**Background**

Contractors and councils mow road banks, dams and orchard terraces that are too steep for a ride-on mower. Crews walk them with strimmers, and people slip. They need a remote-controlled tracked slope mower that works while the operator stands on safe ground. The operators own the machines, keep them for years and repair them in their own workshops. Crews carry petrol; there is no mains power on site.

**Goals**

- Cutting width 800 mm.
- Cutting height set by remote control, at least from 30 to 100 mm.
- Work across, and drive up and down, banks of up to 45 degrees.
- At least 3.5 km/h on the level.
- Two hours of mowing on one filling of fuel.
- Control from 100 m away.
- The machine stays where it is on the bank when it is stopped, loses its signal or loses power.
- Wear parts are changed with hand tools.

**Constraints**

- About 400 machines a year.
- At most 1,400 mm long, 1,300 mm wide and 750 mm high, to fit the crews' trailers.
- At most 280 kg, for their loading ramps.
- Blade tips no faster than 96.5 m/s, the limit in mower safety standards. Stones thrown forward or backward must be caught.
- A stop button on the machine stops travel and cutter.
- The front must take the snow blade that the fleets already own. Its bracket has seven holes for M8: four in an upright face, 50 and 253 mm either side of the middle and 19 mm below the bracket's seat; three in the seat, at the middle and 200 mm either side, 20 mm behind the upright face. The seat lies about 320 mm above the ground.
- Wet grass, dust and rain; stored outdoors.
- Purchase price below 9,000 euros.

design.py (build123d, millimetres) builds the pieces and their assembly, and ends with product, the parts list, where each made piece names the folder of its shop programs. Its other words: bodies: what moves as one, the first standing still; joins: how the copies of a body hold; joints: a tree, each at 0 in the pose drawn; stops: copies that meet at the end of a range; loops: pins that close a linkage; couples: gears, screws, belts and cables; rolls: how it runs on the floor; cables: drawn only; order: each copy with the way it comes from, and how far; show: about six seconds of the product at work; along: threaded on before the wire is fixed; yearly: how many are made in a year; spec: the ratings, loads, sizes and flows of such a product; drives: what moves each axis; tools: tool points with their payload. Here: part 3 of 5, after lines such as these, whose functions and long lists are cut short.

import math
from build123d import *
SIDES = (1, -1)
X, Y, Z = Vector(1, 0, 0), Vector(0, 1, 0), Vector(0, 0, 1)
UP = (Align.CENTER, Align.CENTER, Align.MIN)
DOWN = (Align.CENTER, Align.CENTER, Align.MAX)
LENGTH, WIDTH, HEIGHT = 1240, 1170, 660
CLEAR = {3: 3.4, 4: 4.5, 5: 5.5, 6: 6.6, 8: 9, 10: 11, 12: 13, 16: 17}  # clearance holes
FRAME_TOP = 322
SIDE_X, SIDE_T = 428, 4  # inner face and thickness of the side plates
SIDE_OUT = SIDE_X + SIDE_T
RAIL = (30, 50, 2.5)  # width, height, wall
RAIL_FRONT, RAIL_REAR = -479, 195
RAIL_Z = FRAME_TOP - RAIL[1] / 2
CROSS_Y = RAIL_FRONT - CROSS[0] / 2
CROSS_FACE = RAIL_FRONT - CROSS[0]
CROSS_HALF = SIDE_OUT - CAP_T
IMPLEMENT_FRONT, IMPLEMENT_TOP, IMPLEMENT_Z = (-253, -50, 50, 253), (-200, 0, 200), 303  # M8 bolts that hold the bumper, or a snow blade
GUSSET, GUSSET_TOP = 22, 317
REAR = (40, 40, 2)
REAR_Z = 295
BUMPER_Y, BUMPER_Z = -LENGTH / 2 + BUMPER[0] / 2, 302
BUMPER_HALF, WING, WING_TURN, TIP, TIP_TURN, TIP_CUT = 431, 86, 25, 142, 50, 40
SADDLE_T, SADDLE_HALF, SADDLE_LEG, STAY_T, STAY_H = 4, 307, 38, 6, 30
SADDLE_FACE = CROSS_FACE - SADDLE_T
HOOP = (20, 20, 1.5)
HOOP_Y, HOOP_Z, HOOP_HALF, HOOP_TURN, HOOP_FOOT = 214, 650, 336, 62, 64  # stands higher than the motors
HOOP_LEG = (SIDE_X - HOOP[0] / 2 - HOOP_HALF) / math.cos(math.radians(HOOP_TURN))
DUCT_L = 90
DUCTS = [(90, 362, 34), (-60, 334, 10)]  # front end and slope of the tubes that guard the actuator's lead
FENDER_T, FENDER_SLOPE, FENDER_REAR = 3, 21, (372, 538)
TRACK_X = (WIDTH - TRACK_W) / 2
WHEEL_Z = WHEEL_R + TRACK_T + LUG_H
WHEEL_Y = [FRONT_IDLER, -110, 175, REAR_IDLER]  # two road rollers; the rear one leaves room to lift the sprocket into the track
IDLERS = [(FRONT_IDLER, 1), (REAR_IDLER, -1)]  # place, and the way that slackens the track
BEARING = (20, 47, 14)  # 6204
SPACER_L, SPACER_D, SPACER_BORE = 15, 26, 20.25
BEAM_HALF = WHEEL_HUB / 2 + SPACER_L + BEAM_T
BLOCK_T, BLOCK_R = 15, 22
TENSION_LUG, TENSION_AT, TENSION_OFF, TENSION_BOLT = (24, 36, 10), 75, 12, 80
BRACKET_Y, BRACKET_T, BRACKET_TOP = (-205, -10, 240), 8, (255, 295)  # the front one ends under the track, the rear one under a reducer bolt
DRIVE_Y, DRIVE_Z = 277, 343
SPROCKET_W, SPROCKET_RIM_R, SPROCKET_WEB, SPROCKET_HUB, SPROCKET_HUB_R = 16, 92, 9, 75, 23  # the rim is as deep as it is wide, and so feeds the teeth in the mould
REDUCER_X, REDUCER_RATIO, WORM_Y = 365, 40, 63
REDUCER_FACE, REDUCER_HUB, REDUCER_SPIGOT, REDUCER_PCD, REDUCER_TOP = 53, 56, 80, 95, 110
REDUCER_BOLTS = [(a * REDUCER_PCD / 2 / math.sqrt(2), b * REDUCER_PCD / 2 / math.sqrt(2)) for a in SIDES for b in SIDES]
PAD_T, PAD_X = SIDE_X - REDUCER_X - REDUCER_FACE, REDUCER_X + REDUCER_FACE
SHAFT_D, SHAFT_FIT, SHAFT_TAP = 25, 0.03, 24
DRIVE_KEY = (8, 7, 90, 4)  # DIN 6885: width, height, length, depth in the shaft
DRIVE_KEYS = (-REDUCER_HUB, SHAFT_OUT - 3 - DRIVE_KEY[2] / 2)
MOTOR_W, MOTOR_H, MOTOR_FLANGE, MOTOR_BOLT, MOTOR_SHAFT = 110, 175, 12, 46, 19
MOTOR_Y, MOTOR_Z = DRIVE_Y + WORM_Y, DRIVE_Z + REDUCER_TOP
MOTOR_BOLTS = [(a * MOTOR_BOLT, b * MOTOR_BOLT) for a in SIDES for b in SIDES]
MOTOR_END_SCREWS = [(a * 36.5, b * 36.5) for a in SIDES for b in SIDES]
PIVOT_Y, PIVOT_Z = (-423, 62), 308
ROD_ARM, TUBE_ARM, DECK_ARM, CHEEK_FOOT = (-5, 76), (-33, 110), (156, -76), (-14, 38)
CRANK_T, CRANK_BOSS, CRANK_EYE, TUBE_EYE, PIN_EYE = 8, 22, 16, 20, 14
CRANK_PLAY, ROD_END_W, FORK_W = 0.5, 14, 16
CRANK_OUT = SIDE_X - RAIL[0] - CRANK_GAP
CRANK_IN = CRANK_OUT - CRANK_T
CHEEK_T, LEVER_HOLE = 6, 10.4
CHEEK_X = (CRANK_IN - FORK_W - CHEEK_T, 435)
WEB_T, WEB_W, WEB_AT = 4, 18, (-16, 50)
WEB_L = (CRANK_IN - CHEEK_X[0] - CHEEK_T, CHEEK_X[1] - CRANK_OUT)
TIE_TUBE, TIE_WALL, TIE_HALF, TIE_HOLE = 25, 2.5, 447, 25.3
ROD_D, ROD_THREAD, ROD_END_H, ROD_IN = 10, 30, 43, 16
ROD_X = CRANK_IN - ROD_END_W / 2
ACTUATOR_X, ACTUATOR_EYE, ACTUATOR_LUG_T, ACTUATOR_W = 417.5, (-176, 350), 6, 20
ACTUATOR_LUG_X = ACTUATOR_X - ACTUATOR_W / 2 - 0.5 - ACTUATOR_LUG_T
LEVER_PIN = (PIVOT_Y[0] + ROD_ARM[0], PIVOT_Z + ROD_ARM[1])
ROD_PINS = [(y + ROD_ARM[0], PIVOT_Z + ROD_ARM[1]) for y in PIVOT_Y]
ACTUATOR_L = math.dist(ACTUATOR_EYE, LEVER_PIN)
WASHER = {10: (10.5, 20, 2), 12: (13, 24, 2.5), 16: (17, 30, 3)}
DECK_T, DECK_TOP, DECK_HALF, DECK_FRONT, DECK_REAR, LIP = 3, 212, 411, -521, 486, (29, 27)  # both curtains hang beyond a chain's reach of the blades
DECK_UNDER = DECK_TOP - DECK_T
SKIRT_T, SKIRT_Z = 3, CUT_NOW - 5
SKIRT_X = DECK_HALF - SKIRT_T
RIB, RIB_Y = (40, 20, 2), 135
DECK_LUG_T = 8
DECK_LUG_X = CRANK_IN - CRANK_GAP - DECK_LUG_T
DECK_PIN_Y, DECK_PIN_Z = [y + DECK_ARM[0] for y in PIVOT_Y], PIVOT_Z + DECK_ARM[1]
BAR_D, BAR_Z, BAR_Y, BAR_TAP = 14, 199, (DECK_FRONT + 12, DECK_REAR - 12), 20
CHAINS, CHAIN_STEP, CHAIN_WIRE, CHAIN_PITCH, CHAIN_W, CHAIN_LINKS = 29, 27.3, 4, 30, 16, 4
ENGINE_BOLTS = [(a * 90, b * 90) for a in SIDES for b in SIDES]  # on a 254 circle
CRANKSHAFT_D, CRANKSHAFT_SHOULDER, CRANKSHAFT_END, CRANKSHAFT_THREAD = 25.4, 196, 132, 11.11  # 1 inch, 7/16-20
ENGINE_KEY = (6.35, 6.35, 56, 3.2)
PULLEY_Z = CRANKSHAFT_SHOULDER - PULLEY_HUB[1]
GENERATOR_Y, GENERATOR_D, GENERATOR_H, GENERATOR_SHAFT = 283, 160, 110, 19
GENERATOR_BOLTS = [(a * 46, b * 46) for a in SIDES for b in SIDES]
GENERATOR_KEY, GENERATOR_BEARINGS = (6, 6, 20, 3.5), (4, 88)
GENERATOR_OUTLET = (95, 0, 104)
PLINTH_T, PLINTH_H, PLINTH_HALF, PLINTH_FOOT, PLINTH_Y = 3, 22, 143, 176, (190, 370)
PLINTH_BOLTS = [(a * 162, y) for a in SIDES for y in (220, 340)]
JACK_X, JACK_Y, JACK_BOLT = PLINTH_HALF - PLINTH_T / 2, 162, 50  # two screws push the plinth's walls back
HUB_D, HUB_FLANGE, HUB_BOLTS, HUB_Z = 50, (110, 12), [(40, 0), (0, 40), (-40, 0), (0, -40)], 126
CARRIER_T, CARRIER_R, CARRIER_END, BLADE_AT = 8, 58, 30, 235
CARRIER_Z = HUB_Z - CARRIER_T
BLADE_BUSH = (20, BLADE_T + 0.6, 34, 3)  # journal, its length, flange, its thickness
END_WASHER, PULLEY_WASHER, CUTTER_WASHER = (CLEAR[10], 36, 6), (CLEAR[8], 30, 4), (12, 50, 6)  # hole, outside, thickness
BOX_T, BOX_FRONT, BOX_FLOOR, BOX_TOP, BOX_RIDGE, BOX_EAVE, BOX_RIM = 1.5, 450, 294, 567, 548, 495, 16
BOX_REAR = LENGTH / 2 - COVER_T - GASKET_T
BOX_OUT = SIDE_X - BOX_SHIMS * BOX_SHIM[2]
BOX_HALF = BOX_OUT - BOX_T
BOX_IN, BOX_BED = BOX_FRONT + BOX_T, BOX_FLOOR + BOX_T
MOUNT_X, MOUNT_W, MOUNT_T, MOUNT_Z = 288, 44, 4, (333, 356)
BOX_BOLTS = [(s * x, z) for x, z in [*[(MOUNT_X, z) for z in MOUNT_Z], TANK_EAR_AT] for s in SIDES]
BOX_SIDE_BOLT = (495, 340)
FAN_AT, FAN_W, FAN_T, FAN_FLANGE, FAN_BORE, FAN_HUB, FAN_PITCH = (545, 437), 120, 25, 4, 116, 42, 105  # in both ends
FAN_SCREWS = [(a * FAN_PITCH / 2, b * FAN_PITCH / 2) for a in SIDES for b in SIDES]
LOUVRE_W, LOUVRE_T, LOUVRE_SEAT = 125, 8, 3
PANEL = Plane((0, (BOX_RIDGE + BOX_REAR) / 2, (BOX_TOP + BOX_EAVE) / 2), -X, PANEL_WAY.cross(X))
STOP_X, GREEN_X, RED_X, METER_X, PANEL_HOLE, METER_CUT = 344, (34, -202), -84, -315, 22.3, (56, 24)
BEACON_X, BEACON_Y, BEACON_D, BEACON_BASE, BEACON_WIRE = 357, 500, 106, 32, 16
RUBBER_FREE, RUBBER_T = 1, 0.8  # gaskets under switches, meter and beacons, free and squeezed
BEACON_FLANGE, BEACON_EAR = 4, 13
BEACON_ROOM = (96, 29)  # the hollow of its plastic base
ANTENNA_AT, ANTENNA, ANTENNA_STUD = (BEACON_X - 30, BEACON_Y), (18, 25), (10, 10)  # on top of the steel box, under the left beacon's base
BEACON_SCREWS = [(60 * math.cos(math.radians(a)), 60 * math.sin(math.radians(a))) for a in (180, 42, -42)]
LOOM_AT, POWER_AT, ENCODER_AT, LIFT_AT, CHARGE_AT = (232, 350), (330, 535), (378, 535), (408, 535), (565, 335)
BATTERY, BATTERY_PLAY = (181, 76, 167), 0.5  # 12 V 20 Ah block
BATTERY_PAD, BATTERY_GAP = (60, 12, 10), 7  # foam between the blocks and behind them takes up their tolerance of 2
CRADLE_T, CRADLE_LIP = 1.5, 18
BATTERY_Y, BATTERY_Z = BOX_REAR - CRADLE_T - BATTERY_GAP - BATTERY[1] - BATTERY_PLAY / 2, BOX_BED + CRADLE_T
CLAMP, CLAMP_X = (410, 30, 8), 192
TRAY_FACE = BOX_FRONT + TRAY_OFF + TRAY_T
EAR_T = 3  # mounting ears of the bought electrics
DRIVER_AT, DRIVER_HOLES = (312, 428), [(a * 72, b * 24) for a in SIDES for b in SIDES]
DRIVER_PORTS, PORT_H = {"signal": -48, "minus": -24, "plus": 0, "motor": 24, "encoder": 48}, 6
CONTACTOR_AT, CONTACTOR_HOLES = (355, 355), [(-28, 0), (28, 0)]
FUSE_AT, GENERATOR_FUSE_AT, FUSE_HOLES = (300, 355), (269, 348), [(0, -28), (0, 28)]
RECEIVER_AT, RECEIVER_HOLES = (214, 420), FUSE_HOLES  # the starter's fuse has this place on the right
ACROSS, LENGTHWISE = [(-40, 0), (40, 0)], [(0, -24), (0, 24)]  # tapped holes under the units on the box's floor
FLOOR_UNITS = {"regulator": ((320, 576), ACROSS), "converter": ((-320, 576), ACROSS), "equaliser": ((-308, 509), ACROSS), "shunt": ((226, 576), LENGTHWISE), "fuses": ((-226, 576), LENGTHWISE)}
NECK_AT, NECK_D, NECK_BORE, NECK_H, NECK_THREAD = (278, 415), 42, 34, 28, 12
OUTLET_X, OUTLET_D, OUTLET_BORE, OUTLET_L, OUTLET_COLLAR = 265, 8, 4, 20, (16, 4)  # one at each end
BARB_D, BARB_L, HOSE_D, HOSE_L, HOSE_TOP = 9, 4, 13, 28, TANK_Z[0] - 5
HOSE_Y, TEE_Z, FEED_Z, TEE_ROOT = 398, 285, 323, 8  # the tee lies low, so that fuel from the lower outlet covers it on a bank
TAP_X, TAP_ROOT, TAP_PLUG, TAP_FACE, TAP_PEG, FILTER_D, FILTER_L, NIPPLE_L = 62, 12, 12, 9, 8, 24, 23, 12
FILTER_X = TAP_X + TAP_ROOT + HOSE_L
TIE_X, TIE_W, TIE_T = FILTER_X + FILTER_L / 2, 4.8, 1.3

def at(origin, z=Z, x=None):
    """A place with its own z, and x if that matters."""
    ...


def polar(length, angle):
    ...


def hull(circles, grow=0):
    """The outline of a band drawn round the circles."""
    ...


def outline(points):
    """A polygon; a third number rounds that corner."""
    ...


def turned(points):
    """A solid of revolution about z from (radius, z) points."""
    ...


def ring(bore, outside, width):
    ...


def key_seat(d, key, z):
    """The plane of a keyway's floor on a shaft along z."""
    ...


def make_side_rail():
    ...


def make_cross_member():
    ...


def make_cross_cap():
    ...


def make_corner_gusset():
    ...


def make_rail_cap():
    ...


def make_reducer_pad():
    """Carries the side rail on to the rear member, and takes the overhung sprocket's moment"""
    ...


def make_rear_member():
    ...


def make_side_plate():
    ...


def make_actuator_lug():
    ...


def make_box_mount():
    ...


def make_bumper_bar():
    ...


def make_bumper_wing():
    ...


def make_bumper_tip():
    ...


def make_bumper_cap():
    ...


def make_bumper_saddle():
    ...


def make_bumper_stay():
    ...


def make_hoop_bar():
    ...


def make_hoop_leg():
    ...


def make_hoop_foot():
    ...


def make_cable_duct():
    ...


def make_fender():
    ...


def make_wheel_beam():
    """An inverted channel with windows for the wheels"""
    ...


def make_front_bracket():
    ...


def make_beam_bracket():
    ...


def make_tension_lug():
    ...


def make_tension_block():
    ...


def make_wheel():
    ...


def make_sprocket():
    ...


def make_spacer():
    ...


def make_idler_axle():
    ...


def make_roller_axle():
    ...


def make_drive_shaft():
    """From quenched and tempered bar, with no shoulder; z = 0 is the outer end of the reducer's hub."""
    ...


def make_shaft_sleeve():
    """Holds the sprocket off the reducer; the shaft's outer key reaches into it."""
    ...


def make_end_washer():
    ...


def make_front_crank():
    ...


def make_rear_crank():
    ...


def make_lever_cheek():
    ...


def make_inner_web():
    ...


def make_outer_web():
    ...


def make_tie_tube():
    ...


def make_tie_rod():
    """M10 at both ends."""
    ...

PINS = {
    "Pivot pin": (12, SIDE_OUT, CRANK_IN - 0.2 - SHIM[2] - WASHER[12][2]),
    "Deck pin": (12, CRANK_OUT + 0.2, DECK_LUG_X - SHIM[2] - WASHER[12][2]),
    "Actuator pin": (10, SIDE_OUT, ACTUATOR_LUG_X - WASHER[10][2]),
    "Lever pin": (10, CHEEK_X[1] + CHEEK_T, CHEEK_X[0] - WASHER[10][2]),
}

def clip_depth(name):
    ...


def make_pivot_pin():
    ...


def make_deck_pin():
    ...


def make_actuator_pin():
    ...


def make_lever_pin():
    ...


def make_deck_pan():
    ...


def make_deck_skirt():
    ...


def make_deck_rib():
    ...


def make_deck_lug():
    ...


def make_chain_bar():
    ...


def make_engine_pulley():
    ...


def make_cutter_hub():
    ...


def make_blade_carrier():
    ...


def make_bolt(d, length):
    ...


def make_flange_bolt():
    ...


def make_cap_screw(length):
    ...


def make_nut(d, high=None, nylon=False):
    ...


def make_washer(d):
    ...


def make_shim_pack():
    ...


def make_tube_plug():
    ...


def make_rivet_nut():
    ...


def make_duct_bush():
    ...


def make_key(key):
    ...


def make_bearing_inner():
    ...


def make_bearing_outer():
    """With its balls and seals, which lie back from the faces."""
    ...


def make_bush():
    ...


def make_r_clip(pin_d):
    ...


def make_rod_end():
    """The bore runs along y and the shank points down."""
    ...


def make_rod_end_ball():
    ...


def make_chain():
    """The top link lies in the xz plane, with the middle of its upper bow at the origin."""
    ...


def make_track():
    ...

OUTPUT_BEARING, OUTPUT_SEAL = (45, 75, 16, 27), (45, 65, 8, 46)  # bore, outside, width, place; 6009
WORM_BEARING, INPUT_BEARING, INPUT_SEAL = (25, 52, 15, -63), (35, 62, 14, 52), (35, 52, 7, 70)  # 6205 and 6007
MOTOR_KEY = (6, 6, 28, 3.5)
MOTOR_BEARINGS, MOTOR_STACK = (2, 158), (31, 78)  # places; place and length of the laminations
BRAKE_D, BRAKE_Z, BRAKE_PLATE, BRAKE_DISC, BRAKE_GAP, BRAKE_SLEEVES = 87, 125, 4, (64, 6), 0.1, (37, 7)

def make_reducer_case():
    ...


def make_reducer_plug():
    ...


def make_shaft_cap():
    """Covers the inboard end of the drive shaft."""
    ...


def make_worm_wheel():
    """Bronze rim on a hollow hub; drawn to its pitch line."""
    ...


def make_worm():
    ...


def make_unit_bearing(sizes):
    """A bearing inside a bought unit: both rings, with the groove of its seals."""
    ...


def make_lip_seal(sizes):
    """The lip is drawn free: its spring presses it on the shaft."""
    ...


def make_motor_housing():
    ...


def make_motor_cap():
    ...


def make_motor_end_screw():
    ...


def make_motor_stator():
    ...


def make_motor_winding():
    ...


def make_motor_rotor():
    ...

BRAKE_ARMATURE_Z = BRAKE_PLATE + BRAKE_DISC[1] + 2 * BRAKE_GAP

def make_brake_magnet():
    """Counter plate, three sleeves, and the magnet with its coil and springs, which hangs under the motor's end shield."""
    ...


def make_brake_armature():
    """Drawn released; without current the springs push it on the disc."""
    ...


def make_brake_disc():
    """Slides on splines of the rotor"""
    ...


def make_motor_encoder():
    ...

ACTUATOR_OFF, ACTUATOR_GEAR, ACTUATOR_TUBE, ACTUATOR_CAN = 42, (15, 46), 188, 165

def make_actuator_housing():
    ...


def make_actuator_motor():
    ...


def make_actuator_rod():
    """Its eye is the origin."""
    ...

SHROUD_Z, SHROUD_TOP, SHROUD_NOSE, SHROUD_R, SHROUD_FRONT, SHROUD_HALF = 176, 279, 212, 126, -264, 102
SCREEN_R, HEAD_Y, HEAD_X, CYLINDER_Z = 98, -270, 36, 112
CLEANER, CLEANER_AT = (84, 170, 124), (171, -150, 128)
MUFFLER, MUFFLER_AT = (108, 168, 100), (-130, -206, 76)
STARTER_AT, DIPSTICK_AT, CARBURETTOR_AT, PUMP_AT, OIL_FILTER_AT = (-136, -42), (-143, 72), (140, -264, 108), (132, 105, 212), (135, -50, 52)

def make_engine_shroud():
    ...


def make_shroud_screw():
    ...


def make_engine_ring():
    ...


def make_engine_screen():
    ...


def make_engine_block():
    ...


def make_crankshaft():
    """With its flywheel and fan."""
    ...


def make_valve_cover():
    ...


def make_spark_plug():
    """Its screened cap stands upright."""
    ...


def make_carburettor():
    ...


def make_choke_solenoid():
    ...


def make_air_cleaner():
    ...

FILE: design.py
def make_muffler():
    w, long, high = MUFFLER
    with BuildPart() as muffler:
        Box(w, long, high)
        fillet(muffler.edges(), 16)
        with BuildSketch(Plane.YZ.offset(-w / 4)):  # the seam of its two shells
            RectangleRounded(long + 8, high + 8, 20)
        extrude(amount=3)
        with Locations(at((6, -long / 2, -18), -Y)):  # outlet
            Cylinder(22, 4, align=UP)
            Cylinder(12, 9, align=UP)
            Cylinder(9, 30, mode=Mode.SUBTRACT)
    return muffler.part


def wire(points, radius=12):
    with BuildPart() as piece:
        with BuildLine() as path:
            FilletPolyline(*points, radius=radius)
        with BuildSketch(Plane(points[0], z_dir=Vector(points[1]) - Vector(points[0]))):
            RegularPolygon(1.5, 6, major_radius=False)
        sweep(path=path.line)
    return piece.part


def make_muffler_guard():
    """A welded wire cage, about the muffler's middle."""
    out, front, rear, top, foot = -72, -104, 98, 64, -40
    with BuildPart() as guard:
        for z in (-28, 8, 42):
            add(wire([(58 if z > 20 else 88, front - 2.4, z), (out - 2.4, front - 2.4, z), (out - 2.4, rear + 2.4, z), (40, rear + 2.4, z)]))
        add(wire([(80, front - 4.6, 8), (106, front - 4.6, 8), (106, front - 4.6, -28), (80, front - 4.6, -28)], 16))
        for x in (-54, -28, -2, 24, 50):
            add(wire([(x, front, foot), (x, front, top), (x, rear if x < 40 else 80, top), (x, rear if x < 40 else 80, foot if x < 40 else top - 13)], 10))
        for y in (-80, -48, -16, 16, 48, 78):
            add(wire([(out, y, foot), (out, y, top + 2.4), (56, y, top + 2.4)]))
        with Locations((-2, -16, MUFFLER[2] / 2), (-2, 48, MUFFLER[2] / 2)):
            Cylinder(5, top + 5 - MUFFLER[2] / 2, align=UP)
    return guard.part


def make_starter():
    return turned([(0, 0), (26, 0, 4), (30, 8), (30, 76), (33, 76), (33, 96), (0, 96)])


def make_dipstick():
    with BuildPart() as cap:
        with BuildSketch():
            Circle(26)
            with PolarLocations(28, 12):
                Circle(4, mode=Mode.SUBTRACT)
        extrude(amount=16)
    return cap.part


def make_oil_filter():
    return turned([(0, 0), (34, 0), (34, 4), (33, 4), (33, 72, 6), (0, 72)])


def make_fuel_pump():
    with BuildPart() as pump:
        add(turned([(0, 0), (27, 0), (27, 20, 4), (12, 20), (12, 28, 2), (0, 28)]))
        with Locations(at((0, 0, 10), X)):
            Cylinder(4, 76)  # hose barbs
        with Locations((0, 32, 10)):
            Box(18, 20, 16)
    return pump.part


# ---------------------------------------------------------------- generator

def make_generator_case():
    r = GENERATOR_D / 2
    with BuildPart() as case:
        add(turned([(0, -PLINTH_T), (40, -PLINTH_T), (40, 0), (r, 0), (r, GENERATOR_H - 8), (r - 12, GENERATOR_H), (0, GENERATOR_H)]))
        with BuildSketch(Plane.XY.offset(18)):
            with PolarLocations(r, 30, 6):
                Rectangle(12, 8)
        extrude(amount=GENERATOR_H, mode=Mode.SUBTRACT)
        low, high = GENERATOR_BEARINGS
        add(turned([(0, -PLINTH_T), (14, -PLINTH_T), (14, low), (26, low), (26, low + 15), (70, low + 15), (70, high), (26, high), (26, high + 15), (14, high + 15), (14, high + 17), (0, high + 17)]), mode=Mode.SUBTRACT)
        with Locations(*GENERATOR_BOLTS):
            Cylinder(8 / 2, 16, align=UP, mode=Mode.SUBTRACT)  # M8
        with Locations((r + 11, 0, 70)):
            Box(38, 44, 40)  # terminal box
        with Locations(GENERATOR_OUTLET):
            Cylinder(13, 16, align=DOWN)  # cable gland
    return case.part


def make_generator_stator():
    with BuildPart() as stator:
        add(ring(92, 140, 44))
        with Locations((0, 0, -9)):
            add(ring(98, 128, 62))
    return stator.part


def make_generator_rotor():
    base = DECK_TOP + PLINTH_H
    r, shoulder, end = GENERATOR_SHAFT / 2 - 0.02, CRANKSHAFT_SHOULDER - base, PULLEY_Z + 1 - base
    low, high = GENERATOR_BEARINGS[0] + 15.05, GENERATOR_BEARINGS[1] - 0.05
    with BuildPart() as rotor:
        add(turned([(0, end), (r - 0.7, end), (r, end + 0.7), (r, shoulder), (12.47, shoulder), (12.47, low), (15, low), (15, 31), (45.3, 31), (45.3, 75), (15, 75), (15, high), (12.47, high), (12.47, high + 15), (0, high + 15)]))
        with Locations((0, 0, end)):
            Cylinder(8 / 2, 22, align=UP, mode=Mode.SUBTRACT)  # M8
        with BuildSketch(key_seat(GENERATOR_SHAFT, GENERATOR_KEY, (shoulder + end) / 2)):
            SlotOverall(GENERATOR_KEY[2], GENERATOR_KEY[0])
        extrude(amount=GENERATOR_KEY[1], mode=Mode.SUBTRACT)
    return rotor.part


# ---------------------------------------------------------------- electrics

POLE = (78, 26, BATTERY[2] - 4)  # a battery's terminals, from the middle of its base


def make_battery():
    with BuildPart() as battery:
        with BuildSketch():
            RectangleRounded(*BATTERY[:2], 4)
        extrude(amount=BATTERY[2])
        chamfer(battery.faces().sort_by(Axis.Z)[0].edges(), 1.5)
        with Locations(*[(s * (POLE[0] + 4), POLE[1] + 4, POLE[2] - 8) for s in SIDES]):
            Box(32, 30, 20, align=UP, mode=Mode.SUBTRACT)
        with Locations(*[(s * POLE[0], POLE[1], POLE[2] - 8) for s in SIDES]):
            Cylinder(7, 8, align=UP)
    return battery.part


def make_battery_pad():
    """Drawn at its free thickness."""
    with BuildPart() as pad:
        Box(*BATTERY_PAD, align=UP)
    return pad.part


def eared(w, h, holes):
    with BuildPart() as base:
        with BuildSketch():
            RectangleRounded(w, h, 4)
            with Locations(*holes):
                Circle(CLEAR[4] / 2, mode=Mode.SUBTRACT)
        extrude(amount=EAR_T)
    return base.part


def port(w, h):
    """The shroud of a socket, with one corner filled as its key."""
    with BuildPart() as shroud:
        with BuildSketch():
            Rectangle(w, h)
            u, v = w / 2 - 1.5, h / 2 - 1.5
            add(outline([(-u, -v), (u, -v), (u, v - 3), (u - 3, v), (-u, v)]), mode=Mode.SUBTRACT)
        extrude(amount=PORT_H)
    return shroud.part


def make_motor_driver():
    with BuildPart() as driver:
        add(eared(156, 68, DRIVER_HOLES))
        Box(130, 68, 46, align=UP)
        for x in DRIVER_PORTS.values():  # keyed sockets in its upper side
            with Locations(at((x, -34, 24), -Y)):
                add(port(20, 16))
        with Locations((0, 0, 46)):
            with GridLocations(10, 0, 12, 1):
                Box(5, 68, 8, align=DOWN, mode=Mode.SUBTRACT)
    return driver.part


def make_contactor():
    with BuildPart() as contactor:
        add(eared(68, 44, CONTACTOR_HOLES))
        Cylinder(20, 46, align=UP)
        with Locations((-10, 0, 46), (10, 0, 46)):
            Cylinder(4, 8, align=UP)
    return contactor.part


def make_fuse_holder():
    with BuildPart() as holder:
        add(eared(26, 68, FUSE_HOLES))
        Box(26, 44, 18, align=UP)
        with Locations((0, -14, 18), (0, 14, 18)):
            Cylinder(4, 8, align=UP)
    return holder.part


def make_receiver():
    with BuildPart() as receiver:
        add(eared(24, 68, RECEIVER_HOLES))
        Box(24, 40, 16, align=UP)
    return receiver.part


def make_antenna():
    """Its coaxial lead leaves through the stud; z = 0 is the face that bears on the box."""
    (d, high), (stud, long) = ANTENNA, ANTENNA_STUD
    return turned([(0, -long), (stud / 2 - 0.6, -long), (stud / 2, 0.6 - long), (stud / 2, 0), (d / 2, 0), (d / 2, 5), (d / 2 - 3, high, 4), (0, high)])


REGULATOR, CONVERTER, EQUALISER, SHUNT, FUSE_BLOCK = (150, 70, 48), (110, 70, 34), (124, 60, 27), (26, 68, 14), (34, 68, 24)
REGULATOR_PORTS = {"generator": -62, "plus": -32, "minus": -10, "sense": 12}


def floor_unit(size, holes, fins=False):
    w, deep, high = size
    with BuildPart() as unit:
        Box(w, deep, high, align=UP)
        if fins:
            with Locations((0, 0, high)):
                with GridLocations(10, 0, int(w / 10) - 1, 1):
                    Box(5, deep, 10, align=DOWN, mode=Mode.SUBTRACT)
        with Locations(*holes):
            Cylinder(5 / 2, 12, align=UP, mode=Mode.SUBTRACT)  # M5
    return unit.part


def make_regulator():
    with BuildPart() as regulator:
        add(floor_unit(REGULATOR, ACROSS, fins=True))
        for name, x in REGULATOR_PORTS.items():
            with Locations(at((x, -REGULATOR[1] / 2, REGULATOR[2] / 2), -Y)):
                add(port(24, 24) if name == "generator" else port(16, 16))
    return regulator.part


def make_converter():
    return floor_unit(CONVERTER, ACROSS, fins=True)


def make_equaliser():
    return floor_unit(EQUALISER, ACROSS)


def make_shunt():
    with BuildPart() as shunt:
        add(floor_unit(SHUNT, LENGTHWISE))
        with Locations((0, 0, SHUNT[2])):
            Box(16, 60, 4, align=UP)
            with Locations(*LENGTHWISE):
                Cylinder(4, 12, align=UP)
    return shunt.part


def make_fuse_block():
    with BuildPart() as block:
        add(floor_unit(FUSE_BLOCK, LENGTHWISE))
        with Locations((-6, 0, FUSE_BLOCK[2])):
            with GridLocations(0, 14, 1, 3):
                Box(19, 5, 8, align=UP)  # blade fuses
    return block.part


def make_fan_frame():
    """The air leaves at z = 0, past the struts."""
    with BuildPart() as frame:
        with BuildSketch(Plane.XY, Plane.XY.offset(FAN_T - FAN_FLANGE)):
            RectangleRounded(FAN_W, FAN_W, 6)
            with Locations(*FAN_SCREWS):
                Circle(4.3 / 2, mode=Mode.SUBTRACT)
        extrude(amount=FAN_FLANGE)
        Cylinder(FAN_W / 2 - 0.2, FAN_T, align=UP)
        Cylinder(FAN_BORE / 2, FAN_T, align=UP, mode=Mode.SUBTRACT)
        with BuildSketch():
            Circle(FAN_HUB / 2)
            for turn in (0, 90):
                Rectangle(FAN_BORE + 1, 4.4, rotation=turn)
        extrude(amount=FAN_FLANGE)
    return frame.part


def make_fan_rotor():
    high, reach = FAN_T - FAN_FLANGE - 1, (FAN_BORE - FAN_HUB) / 2
    with BuildPart() as rotor:
        with Locations((0, 0, FAN_FLANGE + high / 2)):
            Cylinder(FAN_HUB / 2, high)
            with PolarLocations(FAN_HUB / 2 + reach / 2 - 3.5, 7):
                Box(reach, 22, 1.5, rotation=(50, 0, 0))
    return rotor.part


def make_louvre():
    with BuildPart() as slats:
        with BuildSketch(Plane.YZ):
            with Locations((0, LOUVRE_T / 2 + 0.5)):
                with GridLocations(9, 0, 12, 1):
                    Rectangle(8, 1.2, rotation=-45)
        extrude(amount=LOUVRE_W / 2, both=True)
        Cylinder(FAN_BORE / 2 + 1, LOUVRE_T, align=UP, mode=Mode.INTERSECT)
    with BuildPart() as louvre:
        with BuildSketch():
            RectangleRounded(LOUVRE_W, LOUVRE_W, 6)
            with Locations(*FAN_SCREWS):
                Circle(CLEAR[5] / 2, mode=Mode.SUBTRACT)
        extrude(amount=LOUVRE_SEAT)
        Cylinder(FAN_BORE / 2 + 3, LOUVRE_T, align=UP)
        Cylinder(FAN_BORE / 2, LOUVRE_T, align=UP, mode=Mode.SUBTRACT)
        add(slats.part)
    return louvre.part


def beacon_foot():
    with BuildSketch() as foot:
        Circle(BEACON_D / 2 + 3)
        for u, v in BEACON_SCREWS:
            SlotCenterPoint((0.9 * u, 0.9 * v), (u, v), BEACON_EAR)
        with Locations(*BEACON_SCREWS):
            Circle(CLEAR[5] / 2, mode=Mode.SUBTRACT)
    return foot.sketch


def make_beacon_base():
    r = BEACON_D / 2 - 1
    with BuildPart() as base:
        extrude(beacon_foot(), amount=BEACON_FLANGE)
        Cylinder(r, BEACON_BASE, align=UP)
        with Locations((0, 0, BEACON_FLANGE)):
            with PolarLocations(r + 2, 20):
                Cylinder(3, BEACON_BASE, align=UP, mode=Mode.SUBTRACT)  # flutes
        Cylinder(BEACON_ROOM[0] / 2, BEACON_ROOM[1], align=UP, mode=Mode.SUBTRACT)
        with Locations((0, 0, BEACON_BASE)):
            Cylinder(14, 40, align=UP)  # the column of LEDs
    return base.part


def make_beacon_gasket():
    with BuildPart() as gasket:
        extrude(beacon_foot(), amount=RUBBER_FREE)
        Cylinder(BEACON_ROOM[0] / 2, RUBBER_FREE, align=UP, mode=Mode.SUBTRACT)
    return gasket.part


LENS_SCREW = at((0, BEACON_D / 2 + 1, 3.5), Y)


def make_beacon_lens():
    r, high = BEACON_D / 2, HEIGHT - BOX_TOP - RUBBER_T - BEACON_BASE
    ribs = [p for z in range(14, int(high) - 9, 6) for p in ((r - 4.2 - z / 50, z), (r - 3.8 - z / 50, z + 3))]
    with BuildPart() as lens:
        add(turned([(r - 7, 0), (r + 1, 0), (r + 1, 7), (r - 4, 8), *ribs, (r - 6, high, 4), (0, high), (0, high - 2.5), (r - 8.5, high - 2.5, 2)]))
        with Locations(LENS_SCREW):
            Cylinder(3 / 2, 6, align=DOWN, mode=Mode.SUBTRACT)
    return lens.part


def make_switch_body(deep):
    """Collar, threaded barrel and contact block of a 22 mm panel switch."""
    grooves = [p for z in (7, 9) for p in ((13.5, z - 0.4), (13, z), (13.5, z + 0.4))]
    return turned([(0, -deep), (11, -deep), (11, 0), (14.5, 0), (14.5, 5), (13.5, 5.5), *grooves, (13.5, 12, 1), (11, 12), (11, 10), (12, 10), (12, 8), (0, 8)])


def make_switch_nut():
    return ring(22, 29, 6)


def make_switch_gasket():
    return ring(22, 29, RUBBER_FREE)


def make_button():
    return turned([(0, 8), (11.9, 8), (11.9, 10), (10.9, 10), (10.9, 13, 1.5), (0, 13)])


def make_stop_head():
    return turned([(0, 8), (11.9, 8), (11.9, 10), (10.9, 10), (10.9, 20), (20, 20), (20, 29, 4), (12, 32), (0, 32)])


def make_meter():
    with BuildPart() as meter:
        with BuildSketch():
            RectangleRounded(METER_CUT[0] + 6, METER_CUT[1] + 8, 2)
        extrude(amount=2.5)
        with Locations((0, 0, 2.5)):
            Box(44, 14, 0.8, align=DOWN, mode=Mode.SUBTRACT)
        with BuildSketch():
            RectangleRounded(METER_CUT[0] - 0.2, METER_CUT[1] - 0.2, 1.5)
        extrude(amount=-20)
        with Locations(*[(s * METER_CUT[0] / 2, 0, -BOX_T - RUBBER_T) for s in SIDES]):
            Box(1.2, 8, 4, align=DOWN)  # catches
    return meter.part


def make_meter_gasket():
    with BuildPart() as gasket:
        with BuildSketch():
            RectangleRounded(METER_CUT[0] + 6, METER_CUT[1] + 8, 2)
            RectangleRounded(*METER_CUT, 1, mode=Mode.SUBTRACT)
        extrude(amount=RUBBER_FREE)
    return gasket.part


def make_fuel_cap():
    """Lockable, with its key. Its valve lets air in, and lets nothing out below 70 mbar: 950 of petrol."""
    with BuildPart() as cap:
        add(turned([(NECK_D / 2, -NECK_THREAD), (27, -NECK_THREAD), (31, -8), (31, 2, 3), (24, 8), (11, 9), (11, 12), (0, 12), (0, 0), (NECK_D / 2, 0)]))
        with Locations((0, 0, -3)):
            with PolarLocations(34, 10):
                Cylinder(5, 12, mode=Mode.SUBTRACT)
    return cap.part


def make_cap_key():
    with BuildPart() as key:
        with BuildSketch(Plane.XZ):
            add(outline([(-4, 0), (4, 0), (4, 8), (11, 12, 3), (11, 32, 9), (-11, 32, 9), (-11, 12, 3), (-4, 8)]))
            with Locations((0, 24)):
                Circle(4, mode=Mode.SUBTRACT)
        extrude(amount=2, both=True)
    return key.part


def nipple(root):
    """A hose barb along z, on a shoulder at root."""
    r, tip = OUTLET_D / 2, root + NIPPLE_L
    return turned([(0, 0), (r + 2, 0), (r + 2, root), (r, root), (r, tip - 3), (BARB_D / 2, tip - 3), (r - 0.5, tip), (0, tip)])


def nipples(root, ways):
    """Barbs that meet at the origin."""
    with BuildPart() as fitting:
        with Locations(*[at((0, 0, 0), way) for way in ways]):
            add(nipple(root))
    return fitting.part


def make_fuel_tee():
    reach = TEE_ROOT + NIPPLE_L
    with BuildPart() as tee:
        Box(13, 13, 13)
        add(nipples(TEE_ROOT, (X, -X, Z)))
        Cylinder(OUTLET_BORE / 2, 2 * reach, rotation=(0, 90, 0), mode=Mode.SUBTRACT)
        Cylinder(OUTLET_BORE / 2 - 0.1, reach, align=UP, mode=Mode.SUBTRACT)
    return tee.part

def make_fuel_tap():
    """The fuel runs along x, and the plug turns about z."""
    with BuildPart() as tap:
        add(turned([(0, -6.5), (10, -6.5), (10, TAP_FACE), (0, TAP_FACE)]))
        add(nipples(TAP_ROOT, (X, -X)))
        with Locations((0, 0, -4.5)):
            Cylinder(TAP_PLUG / 2 + 0.02, 2 * TAP_FACE, align=UP, mode=Mode.SUBTRACT)
        Cylinder(OUTLET_BORE / 2, 2 * (TAP_ROOT + NIPPLE_L), rotation=(0, 90, 0), mode=Mode.SUBTRACT)
        with Locations((-TAP_PEG, 0, TAP_FACE)):
            Cylinder(1.2, 2.5, align=UP)  # stops the lever, open and shut
    return tap.part


def make_tap_lever():
    with BuildPart() as lever:
        add(turned([(0, -4.45), (TAP_PLUG / 2, -4.45), (TAP_PLUG / 2, TAP_FACE + 0.05), (11, TAP_FACE + 0.05), (11, TAP_FACE + 4), (0, TAP_FACE + 4)]))
        with BuildSketch(Plane.XY.offset(TAP_FACE)):
            SlotArc(Edge.make_circle(TAP_PEG, start_angle=90, end_angle=180), 2.46)
        extrude(amount=2.8, mode=Mode.SUBTRACT)
        with BuildSketch(Plane.XY.offset(TAP_FACE + 4)):
            SlotCenterPoint((9, 0), (25, 0), 5)
        extrude(amount=9)
        Cylinder(OUTLET_BORE / 2, 2 * TAP_PLUG, rotation=(0, 90, 0), mode=Mode.SUBTRACT)
    return lever.part


def make_fuel_filter():
    """In line, with a barb at each end; z = 0 is its inlet's shoulder."""
    with BuildPart() as body:
        add(turned([(0, 0), (FILTER_D / 2, 0, 2), (FILTER_D / 2, -FILTER_L, 4), (0, -FILTER_L)]))
        with Locations((0, 0, -FILTER_L / 2)):
            add(nipples(FILTER_L / 2, (Z, -Z)))
            Cylinder(OUTLET_BORE / 2, FILTER_L + 2 * NIPPLE_L, mode=Mode.SUBTRACT)
    return body.part


def hose(points, bend):
    with BuildPart() as piece:
        with BuildLine() as path:
            FilletPolyline(*points, radius=bend)
        with BuildSketch(Plane(points[0], z_dir=Vector(points[1]) - Vector(points[0]))):
            Circle(HOSE_D / 2)
            Circle(OUTLET_D / 2, mode=Mode.SUBTRACT)
        sweep(path=path.line)
    return piece.part


def make_tank_hose():
    """From the tee, at the origin, to an outlet."""
    return hose([(TEE_ROOT, 0, 0), (OUTLET_X, 0, 0), (OUTLET_X, 0, HOSE_TOP - TEE_Z)], 40)


def make_feed_hose():
    """From the tee, at the origin, to the tap."""
    rise = FEED_Z - TEE_Z
    return hose([(0, 0, TEE_ROOT), (0, 0, rise), (TAP_X - TAP_ROOT, 0, rise)], rise - TEE_ROOT - NIPPLE_L)


def cable_tie(last):
    """Round the tank's hose, the rear member and the last circle."""
    corner = 2 * REAR[2]
    rear, low, high = BOX_FRONT - MOUNT_T - corner, REAR_Z - REAR[1] / 2 + corner, REAR_Z + REAR[1] / 2 - corner
    front = rear - REAR[0] + 2 * corner
    loop = [(HOSE_Y, TEE_Z, HOSE_D / 2), (front, low, corner), (rear, low, corner), (rear, high, corner), last or (front, high, corner)]
    with BuildPart() as tie:
        with BuildSketch(Plane.YZ):
            add(hull(loop, TIE_T))
            with Locations((HOSE_Y - HOSE_D / 2 - 3, TEE_Z)):
                Rectangle(5, 7)  # head
            add(hull(loop), mode=Mode.SUBTRACT)
        extrude(amount=TIE_W / 2, both=True)
    return tie.part


def make_hose_tie():
    return cable_tie(None)


def make_filter_tie():
    return cable_tie((HOSE_Y, FEED_Z, FILTER_D / 2))


def make_hose_stub():
    return ring(OUTLET_D, HOSE_D, HOSE_L)


def make_hose_clip():
    with BuildPart() as clip:
        add(ring(HOSE_D - 0.6, HOSE_D + 1, 7))
        with PolarLocations(HOSE_D / 2 + 3, 2, -25, 50, endpoint=True):
            Box(6, 0.8, 7, align=UP)  # ears
    return clip.part


# ---------------------------------------------------------------- places

def both(x, y=0, z=0, thick=0):
    """A piece left and right, unturned; x is its inner face, and it is thick along +x."""
    return [Location((x, y, z)), Location((-x - thick, y, z))]


def outward(x, y, z, way=1, up=None):
    """A round piece left and right, with its z away from the machine's middle, or toward it."""
    return [at((s * x, y, z), s * way * X, up) for s in SIDES]


def bumper(s, joint):
    """The start of the wing (0), the start of the tip (1) or the tip's end face (2)."""
    spot, turn = Vector(BUMPER_HALF, BUMPER_Y, BUMPER_Z), WING_TURN
    for long, more in [(WING, TIP_TURN), (TIP, -TIP_CUT)][:joint]:
        spot, turn = spot + polar(long, turn), turn + more
    way = polar(1, turn)
    spot, way = Vector(s * spot.X, spot.Y, spot.Z), Vector(s * way.X, way.Y)
    return at(spot, way, Z) if joint == 2 else at(spot, s * Z, way)


def hoop(s, joint):
    """The start of the leg (0) or of the foot (1)."""
    way = polar(1, HOOP_TURN)
    spot = (s * (HOOP_HALF + joint * HOOP_LEG * way.X), HOOP_Y, HOOP_Z - joint * HOOP_LEG * way.Y)
    return at(spot, s * Y, -Z if joint else (s * way.X, 0, -way.Y))


def rising(angle):
    return Vector(0, polar(1, angle).X, polar(1, angle).Y)


def fender(s):
    normal = rising(FENDER_SLOPE + 90)
    return at(Vector(s * SIDE_X, *FENDER_REAR) + normal * (FENDER_T / 2), s * normal, s * X)


def on_tray(s, spot, off=0):
    return at((s * spot[0], TRAY_FACE + off, spot[1]), Y)


def on_panel(x, off=0):
    return at(PANEL.origin + X * x + PANEL.z_dir * off, PANEL.z_dir, X)


def on_engine(spot, z=Z, x=None):
    return at(Vector(spot) + Z * DECK_TOP, z, x)


def actuator(s, along=0, off=0):
    return at((s * ACTUATOR_X, *ACTUATOR_EYE), ACTUATOR_WAY, -ACTUATOR_UP) * Location((-off, 0, along))


ACTUATOR_WAY = (Vector(0, *LEVER_PIN) - Vector(0, *ACTUATOR_EYE)).normalized()
ACTUATOR_UP = ACTUATOR_WAY.cross(X)
WHEELS = [Vector(s * TRACK_X, y, WHEEL_Z) for s in SIDES for y in WHEEL_Y]
IDLER_AT = [(Vector(s * TRACK_X, y, WHEEL_Z), way) for s in SIDES for y, way in IDLERS]
ROLLER_AT = [Vector(s * TRACK_X, y, WHEEL_Z) for s in SIDES for y in WHEEL_Y[1:-1]]
SEATS = [at(w + X * (f * SPACER_L / 2), f * X) for w in WHEELS for f in SIDES]
SHAFTS = outward(REDUCER_X + REDUCER_HUB, DRIVE_Y, DRIVE_Z, up=Z)
REDUCERS = both(REDUCER_X, DRIVE_Y, DRIVE_Z)
WORMS = both(REDUCER_X, MOTOR_Y, DRIVE_Z)
MOTORS = both(REDUCER_X, MOTOR_Y, MOTOR_Z)
SHAFT_ENDS = [*outward(TRACK_X + SPROCKET_HUB / 2, DRIVE_Y, DRIVE_Z), *outward(REDUCER_X - REDUCER_HUB, DRIVE_Y, DRIVE_Z, -1)]
IMPLEMENT_AT = [*[at((x, CROSS_FACE, IMPLEMENT_Z), -Y) for x in IMPLEMENT_FRONT], *[at((x, CROSS_Y, FRAME_TOP)) for x in IMPLEMENT_TOP]]
DUCT_AT = [at((s * (SIDE_X - HOOP[0] / 2), y, z), X, rising(slope)) for s in SIDES for y, z, slope in DUCTS]
SEALED = [*[at((x, BOX_IN, z), Y) for x, z in BOX_BOLTS], *outward(BOX_HALF, *BOX_SIDE_BOLT, -1), *[at((s * CLAMP_X, BATTERY_Y, BOX_FLOOR), -Z) for s in SIDES]]
PIN_AT = {"Pivot pin": [(y, PIVOT_Z) for y in PIVOT_Y], "Deck pin": [(y, DECK_PIN_Z) for y in DECK_PIN_Y], "Actuator pin": [ACTUATOR_EYE], "Lever pin": [LEVER_PIN]}
ROD_ENDS = [at((s * ROD_X, *spot), way * Y, Z) for s in SIDES for spot, way in zip(ROD_PINS, (-1, 1))]
BLADES = [Location((0, 0, 0), (0, 0, turn)) * Location((BLADE_AT, 0, 0)) for turn in (0, 180)]
BUSH_Z = CARRIER_Z - BLADE_BUSH[1] - BLADE_BUSH[3]
GENERATOR = Location((0, GENERATOR_Y, DECK_TOP + PLINTH_H))
BATTERIES = [Location((a * (BATTERY[0] + BATTERY_GAP) / 2, BATTERY_Y + b * (BATTERY[1] + BATTERY_PLAY) / 2, BATTERY_Z), (0, 0, 90 - 90 * b)) for b in (-1, 1) for a in SIDES]
FOAM_Z = BOX_FLOOR + CRADLE_LIP - BATTERY_PAD[1] / 2
FOAM_AT = [*[at((s * BATTERY[0] / 3, BOX_REAR - CRADLE_T, FOAM_Z), -Y) for s in SIDES], *[at((BATTERY_GAP / 2, p.position.Y, FOAM_Z), -X) for p in BATTERIES[::2]]]
TRAY_UNITS = [(1, DRIVER_AT, DRIVER_HOLES), (1, CONTACTOR_AT, CONTACTOR_HOLES), (1, FUSE_AT, FUSE_HOLES), (1, GENERATOR_FUSE_AT, FUSE_HOLES), (1, RECEIVER_AT, RECEIVER_HOLES), (-1, DRIVER_AT, DRIVER_HOLES), (-1, RECEIVER_AT, FUSE_HOLES)]
JACKS = [at((s * JACK_X, JACK_Y, DECK_TOP + TENSION_OFF), -Y, Z) for s in SIDES]
BEACONS = [Location((s * BEACON_X, BEACON_Y, BOX_TOP), (0, 0, 90 - 90 * s)) for s in SIDES]
LENSES = both(BEACON_X, BEACON_Y, BOX_TOP + RUBBER_T + BEACON_BASE)
FANS = [at((x, *FAN_AT), -X) for x in (BOX_HALF, FAN_T - BOX_HALF)]  # the air enters on the right and leaves past the regulator
LOUVRES = [at((s * BOX_OUT, *FAN_AT), s * X, s * Y) for s in SIDES]
CHARGE_SOCKET = at((-BOX_OUT, *CHARGE_AT), -X)
TEES = [Location((0, HOSE_Y, TEE_Z), (0, 0, 90 - 90 * s)) for s in SIDES]
FUEL_TAP = at((TAP_X, HOSE_Y, FEED_Z), -Y)
HOSE_ENDS = [*[end for s in SIDES for end in (at((s * OUTLET_X, HOSE_Y, HOSE_TOP), -Z, -Y), at((s * TEE_ROOT, HOSE_Y, TEE_Z), s * X, Z))],  # z points into the hose
             at((0, HOSE_Y, TEE_Z + TEE_ROOT), Z, -Y), *[at((x, HOSE_Y, FEED_Z), way, Z) for x, way in ((TAP_X - TAP_ROOT, -X), (TAP_X + TAP_ROOT, X), (FILTER_X, -X))]]


def pins(*kinds, depth=lambda name: 0, up=None):
    """Left then right for each pin of these kinds, at a depth under its head."""
    return [place for name in kinds for spot in PIN_AT[name] for place in outward(PINS[name][1] - depth(name), *spot, up=up)]


def grip(name):
    return PINS[name][1] - PINS[name][2]


def sockets(*spots):
    """Left then right, on the box's front wall."""
    return [at((s * x, BOX_FRONT, z), -Y) for x, z in spots for s in SIDES]


def on_floor(name):
    return Location((*FLOOR_UNITS[name][0], BOX_BED))


def copies(piece, places):
    return [place * piece for place in places]


def up(z):
    return Location((0, 0, z))


if __name__ == "__main__":
    assembly = Compound(children=[
        *copies(make_side_plate(), both(SIDE_X, thick=SIDE_T)),  # Side plate
        *copies(make_side_rail(), [at((s * (SIDE_X - RAIL[0] / 2), RAIL_FRONT, RAIL_Z), Z, Y) for s in SIDES]),  # Side rail
        Location((-CROSS_HALF, CROSS_Y, RAIL_Z)) * make_cross_member(),  # Cross member-1
        *copies(make_cross_cap(), outward(CROSS_HALF, CROSS_Y, RAIL_Z)),  # Cross cap
        *copies(make_corner_gusset(), [at((s * (SIDE_X - RAIL[0]), RAIL_FRONT, GUSSET_TOP - SIDE_T * (s > 0)), s * Z, Y) for s in SIDES]),  # Corner gusset
        *copies(make_rail_cap(), [at((s * (SIDE_X - RAIL[0] / 2), RAIL_REAR, RAIL_Z), Y) for s in SIDES]),  # Rail cap
        *copies(make_reducer_pad(), both(PAD_X, thick=PAD_T)),  # Reducer pad
        Location((-SIDE_X, BOX_FRONT - MOUNT_T - REAR[0] / 2, REAR_Z)) * make_rear_member(),  # Rear member-1
        *copies(make_box_mount(), both(MOUNT_X, BOX_FRONT)),  # Box mount
        *copies(make_actuator_lug(), both(ACTUATOR_LUG_X, *ACTUATOR_EYE, ACTUATOR_LUG_T)),  # Actuator lug
        Location((-BUMPER_HALF, BUMPER_Y, BUMPER_Z)) * make_bumper_bar(),  # Bumper bar-1
        *copies(make_bumper_wing(), [bumper(s, 0) for s in SIDES]),  # Bumper wing
        *copies(make_bumper_tip(), [bumper(s, 1) for s in SIDES]),  # Bumper tip
        *copies(make_bumper_cap(), [bumper(s, 2) for s in SIDES]),  # Bumper cap
        Location() * make_bumper_saddle(),  # Bumper saddle-1
        *copies(make_bumper_stay(), both(SADDLE_HALF - STAY_T, SADDLE_FACE, BUMPER_Z, STAY_T)),  # Bumper stay
        at((-HOOP_HALF, HOOP_Y, HOOP_Z), Y) * make_hoop_bar(),  # Hoop bar-1
        *copies(make_hoop_leg(), [hoop(s, 0) for s in SIDES]),  # Hoop leg
        *copies(make_hoop_foot(), [hoop(s, 1) for s in SIDES]),  # Hoop foot
        *copies(make_cable_duct(), DUCT_AT),  # Cable duct
        *copies(make_duct_bush(), [p * end for p in DUCT_AT for end in (at((0, 0, 0), -X), at((DUCT_L, 0, 0), X))]),  # Duct bush
        *copies(make_fender(), [fender(s) for s in SIDES]),  # Fender
        *copies(make_wheel_beam(), both(TRACK_X)),  # Wheel beam
        *copies(make_front_bracket(), [at((s * SIDE_OUT, BRACKET_Y[0], 0), Z, s * X) for s in SIDES]),  # Front bracket
        *copies(make_beam_bracket(), [at((s * SIDE_OUT, y, 0), Z, s * X) for s in SIDES for y in BRACKET_Y[1:]]),  # Beam bracket
        *copies(make_tension_lug(), [*[at(w + X * (f * (BEAM_HALF + TENSION_OFF)) + Y * (way * TENSION_AT), way * Y, f * X) for w, way in IDLER_AT for f in SIDES], *[p * up(-TENSION_LUG[2]) for p in JACKS]]),  # Tension lug
        *copies(make_rivet_nut(), [*IMPLEMENT_AT, *[at((x, y, DECK_TOP)) for x, y in PLINTH_BOLTS]]),  # Rivet nut
        *copies(make_flange_bolt(), [*[p * up(SADDLE_T) for p in IMPLEMENT_AT], *[p for y in BAR_Y for p in outward(DECK_HALF, y, BAR_Z)]]),  # Flange bolt

        *copies(make_wheel(), [at(w, X) for w in WHEELS]),  # Wheel
        *copies(make_bearing_outer(), SEATS),  # Wheel bearing outer ring
        *copies(make_bearing_inner(), SEATS),  # Wheel bearing inner ring
        *copies(make_spacer(), [at(w + X * (k * (SPACER_L + BEARING[2]) - SPACER_L / 2), X) for w in WHEELS for k in (0, 1, -1)]),  # Spacer
        *copies(make_idler_axle(), [at(w, -X if w.X > 0 else X) for w, way in IDLER_AT]),  # Idler axle
        *copies(make_roller_axle(), [at(w, -X if w.X > 0 else X) for w in ROLLER_AT]),  # Roller axle
        *copies(make_tension_block(), [at(w + X * (f * BEAM_HALF), f * X, way * Y) for w, way in IDLER_AT for f in SIDES]),  # Tension block
        *copies(make_washer(16), [at(w + X * (f * BEAM_HALF), f * X) for w in ROLLER_AT for f in SIDES]),  # Washer M16
        *copies(make_nut(16), [at(w + X * (f * (BEAM_HALF + t)), f * X) for w, t in [*[(w, BLOCK_T) for w, way in IDLER_AT], *[(w, WASHER[16][2]) for w in ROLLER_AT]] for f in SIDES]),  # Axle nut
        *copies(make_bolt(10, TENSION_BOLT), [at(w + X * (f * (BEAM_HALF + TENSION_OFF)) + Y * (way * (BLOCK_R + TENSION_BOLT)), way * Y, Z) for w, way in IDLER_AT for f in SIDES]),  # Tension screw
        *copies(make_nut(10, 5), [*[at(w + X * (f * (BEAM_HALF + TENSION_OFF)) + Y * (way * (TENSION_AT + TENSION_LUG[2])), way * Y, Z) for w, way in IDLER_AT for f in SIDES], *[p * up(-ROD_END_H - 5) for p in ROD_ENDS], *JACKS]),  # Jam nut
        *copies(make_track(), both(TRACK_X)),  # Track
        *copies(make_sprocket(), outward(TRACK_X, DRIVE_Y, DRIVE_Z, up=Z)),  # Sprocket
        *copies(make_drive_shaft(), SHAFTS),  # Drive shaft
        *copies(make_shaft_sleeve(), SHAFTS),  # Shaft sleeve
        *copies(make_key(DRIVE_KEY), [p * Location(key_seat(SHAFT_D, DRIVE_KEY, z)) for p in SHAFTS for z in DRIVE_KEYS]),  # Drive key
        *copies(make_end_washer(), SHAFT_ENDS),  # End washer
        *copies(make_bolt(10, 25), [*[p * up(END_WASHER[2]) for p in SHAFT_ENDS], *[at((x, y, DECK_UNDER), -Z) for x, y in ENGINE_BOLTS]]),  # Bolt M10x25
        *copies(make_bolt(8, 25), [at((s * SIDE_OUT, DRIVE_Y + u, DRIVE_Z + v), s * X) for s in SIDES for u, v in REDUCER_BOLTS]),  # Reducer bolt
        *copies(make_reducer_case(), REDUCERS),  # Reducer case
        *copies(make_worm_wheel(), outward(REDUCER_X, DRIVE_Y, DRIVE_Z, up=Z)),  # Worm wheel
        *copies(make_worm(), WORMS),  # Worm
        *copies(make_unit_bearing(OUTPUT_BEARING), [p * at(X * (f * OUTPUT_BEARING[3]), f * X) for p in REDUCERS for f in SIDES]),  # Output bearing
        *copies(make_lip_seal(OUTPUT_SEAL), [p * at(X * (f * OUTPUT_SEAL[3]), f * X) for p in REDUCERS for f in SIDES]),  # Output seal
        *copies(make_unit_bearing(WORM_BEARING), [p * up(WORM_BEARING[3]) for p in WORMS]),  # Worm bearing
        *copies(make_unit_bearing(INPUT_BEARING), [p * up(INPUT_BEARING[3]) for p in WORMS]),  # Input bearing
        *copies(make_lip_seal(INPUT_SEAL), [p * up(INPUT_SEAL[3]) for p in WORMS]),  # Input seal
        *copies(make_reducer_plug(), [p * at(-70 * Y, -Y) for p in REDUCERS]),  # Oil plug
        *copies(make_shaft_cap(), outward(REDUCER_X - REDUCER_FACE, DRIVE_Y, DRIVE_Z, -1)),  # Shaft cap
        *copies(make_cap_screw(16), [at((s * (REDUCER_X - REDUCER_FACE - 4), DRIVE_Y + u, DRIVE_Z + v), -s * X) for s in SIDES for u, v in REDUCER_BOLTS]),  # Shaft cap screw
        *copies(make_motor_housing(), MOTORS),  # Motor housing
        *copies(make_motor_stator(), [p * up(MOTOR_STACK[0]) for p in MOTORS]),  # Motor stator
        *copies(make_motor_winding(), [p * up(MOTOR_STACK[0] - 0.2) for p in MOTORS]),  # Motor winding
        *copies(make_motor_rotor(), MOTORS),  # Motor rotor
        *copies(make_key(MOTOR_KEY), [p * Location(key_seat(MOTOR_SHAFT, MOTOR_KEY, -22)) for p in MOTORS]),  # Motor key
        *copies(make_unit_bearing(BEARING), [p * up(z) for p in MOTORS for z in MOTOR_BEARINGS]),  # Motor bearing
        *copies(make_brake_magnet(), [p * up(BRAKE_Z) for p in MOTORS]),  # Brake magnet
        *copies(make_brake_armature(), [p * up(BRAKE_Z + BRAKE_ARMATURE_Z) for p in MOTORS]),  # Brake armature
        *copies(make_brake_disc(), [p * up(BRAKE_Z + BRAKE_PLATE + BRAKE_GAP) for p in MOTORS]),  # Brake disc
        *copies(make_motor_encoder(), [p * up(MOTOR_H) for p in MOTORS]),  # Motor encoder
        *copies(make_motor_cap(), [p * up(MOTOR_H) for p in MOTORS]),  # Motor cap
        *copies(make_motor_end_screw(), [p * Location((x, y, MOTOR_H)) for p in MOTORS for x, y in MOTOR_END_SCREWS]),  # Motor end screw
        *copies(make_cap_screw(35), [p * Location((x, y, MOTOR_FLANGE)) for p in MOTORS for x, y in MOTOR_BOLTS]),  # Motor screw
        *copies(make_nut(8, nylon=True), [p * at((x, y, -10), -Z) for p in MOTORS for x, y in MOTOR_BOLTS]),  # Motor nut

        *copies(make_front_crank(), both(CRANK_IN, PIVOT_Y[0], PIVOT_Z, CRANK_T)),  # Front crank
        *copies(make_rear_crank(), both(CRANK_IN, PIVOT_Y[1], PIVOT_Z, CRANK_T)),  # Rear crank
        *copies(make_lever_cheek(), [p for x in CHEEK_X for p in both(x, PIVOT_Y[0], PIVOT_Z, CHEEK_T)]),  # Lever cheek
        *copies(make_inner_web(), both(CRANK_IN - WEB_L[0] / 2, PIVOT_Y[0] + WEB_AT[0], PIVOT_Z + WEB_AT[1])),  # Inner web
        *copies(make_outer_web(), both(CRANK_OUT + WEB_L[1] / 2, PIVOT_Y[0] + WEB_AT[0], PIVOT_Z + WEB_AT[1])),  # Outer web
        at((-TIE_HALF, PIVOT_Y[0] + TUBE_ARM[0], PIVOT_Z + TUBE_ARM[1]), X) * make_tie_tube(),  # Tie tube-1
        *copies(make_tube_plug(), outward(TIE_HALF, PIVOT_Y[0] + TUBE_ARM[0], PIVOT_Z + TUBE_ARM[1])),  # Tube plug
        *copies(make_bush(), [*[p for y in PIVOT_Y for p in outward(CRANK_OUT, y, PIVOT_Z)], *[p for y in DECK_PIN_Y for p in outward(CRANK_IN, y, DECK_PIN_Z, -1)]]),  # Bush
        *copies(make_pivot_pin(), pins("Pivot pin", up=Z)),  # Pivot pin
        *copies(make_deck_pin(), pins("Deck pin")),  # Deck pin
        *copies(make_lever_pin(), pins("Lever pin", up=Z)),  # Lever pin
        *copies(make_actuator_pin(), pins("Actuator pin", up=Z)),  # Actuator pin
        *copies(make_washer(12), pins("Pivot pin", "Deck pin", depth=grip)),  # Washer M12
        *copies(make_shim_pack(), [*[p for y in PIVOT_Y for p in outward(SIDE_X - RAIL[0], y, PIVOT_Z, -1)], *[p for y in DECK_PIN_Y for p in outward(DECK_LUG_X + DECK_LUG_T, y, DECK_PIN_Z)], *pins("Pivot pin", "Deck pin", depth=lambda name: grip(name) - WASHER[12][2])]),  # Shim pack
        *copies(make_washer(10), pins("Actuator pin", "Lever pin", depth=grip)),  # Washer M10
        *copies(make_r_clip(12), [*pins("Pivot pin", depth=clip_depth, up=Z), *pins("Deck pin", depth=clip_depth)]),  # R-clip
        *copies(make_r_clip(10), pins("Actuator pin", "Lever pin", depth=clip_depth, up=Z)),  # Small R-clip
        *copies(make_tie_rod(), [at((s * ROD_X, ROD_PINS[0][0] + ROD_END_H - ROD_IN, ROD_PINS[0][1]), Y) for s in SIDES]),  # Tie rod
        *copies(make_rod_end(), ROD_ENDS),  # Rod end
        *copies(make_rod_end_ball(), ROD_ENDS),  # Rod end ball
        *copies(make_bolt(10, 35), outward(CRANK_OUT, *ROD_PINS[1])),  # Rod bolt
        *copies(make_nut(10, nylon=True), outward(CRANK_IN - ROD_END_W, *ROD_PINS[1], -1)),  # Rod nut
        *copies(make_actuator_housing(), [actuator(s) for s in SIDES]),  # Actuator housing
        *copies(make_actuator_motor(), [actuator(s, ACTUATOR_GEAR[1], ACTUATOR_OFF) for s in SIDES]),  # Actuator motor
        *copies(make_actuator_rod(), [actuator(s, ACTUATOR_L) for s in SIDES]),  # Actuator rod

        Location() * make_deck_pan(),  # Deck pan-1
        *copies(make_deck_skirt(), both(SKIRT_X, thick=SKIRT_T)),  # Deck skirt
        *copies(make_deck_rib(), [Location((-SKIRT_X, s * RIB_Y, DECK_UNDER - RIB[1] / 2)) for s in SIDES]),  # Deck rib
        *copies(make_deck_lug(), [p for y in DECK_PIN_Y for p in both(DECK_LUG_X, y, DECK_PIN_Z, DECK_LUG_T)]),  # Deck lug
        *copies(make_chain_bar(), [at((0, y, BAR_Z), X) for y in BAR_Y]),  # Chain bar
        *copies(make_chain(), [Location(((k - CHAINS // 2) * CHAIN_STEP, y + way * (BAR_D + CHAIN_WIRE) / 2, BAR_Z)) for y, way in zip(BAR_Y, (-1, 1)) for k in range(CHAINS)]),  # Chain
        on_engine((0, 0, 0)) * make_engine_block(),  # Engine block-1
        on_engine((0, 0, 0)) * make_crankshaft(),  # Crankshaft-1
        on_engine((0, 0, 0)) * make_engine_shroud(),  # Engine shroud-1
        on_engine((0, SHROUD_FRONT, SHROUD_Z + 11), -Y) * make_shroud_screw(),  # Shroud screw-1
        on_engine((0, 8, SHROUD_TOP)) * make_engine_ring(),  # Screen ring-1
        on_engine((0, 8, SHROUD_TOP)) * make_engine_screen(),  # Intake screen-1
        on_engine((HEAD_X, HEAD_Y, CYLINDER_Z + 2), -Y) * make_valve_cover(),  # Valve cover-1
        on_engine((-36, -258, CYLINDER_Z + 6), -Y) * make_spark_plug(),  # Plug cap-1
        on_engine(CARBURETTOR_AT) * make_carburettor(),  # Carburettor-1
        on_engine(Vector(CARBURETTOR_AT) + X * 24, X) * make_choke_solenoid(),  # Choke solenoid-1
        on_engine(CLEANER_AT) * make_air_cleaner(),  # Air cleaner-1
        on_engine(MUFFLER_AT) * make_muffler(),  # Muffler-1
        on_engine(MUFFLER_AT) * make_muffler_guard(),  # Muffler guard-1
        on_engine((*STARTER_AT, SHROUD_Z - 8 - 96)) * make_starter(),  # Starter motor-1
        on_engine((*DIPSTICK_AT, 236)) * make_dipstick(),  # Oil cap-1
        on_engine(OIL_FILTER_AT, X) * make_oil_filter(),  # Oil filter-1
        on_engine(PUMP_AT, X) * make_fuel_pump(),  # Fuel pump-1
        Location(key_seat(CRANKSHAFT_D, ENGINE_KEY, (CRANKSHAFT_SHOULDER + CRANKSHAFT_END) / 2)) * make_key(ENGINE_KEY),  # Engine key-1
        up(PULLEY_Z) * make_engine_pulley(),  # Engine pulley-1
        up(HUB_Z) * make_cutter_hub(),  # Cutter hub-1
        up(CARRIER_Z) * make_blade_carrier(),  # Blade carrier-1
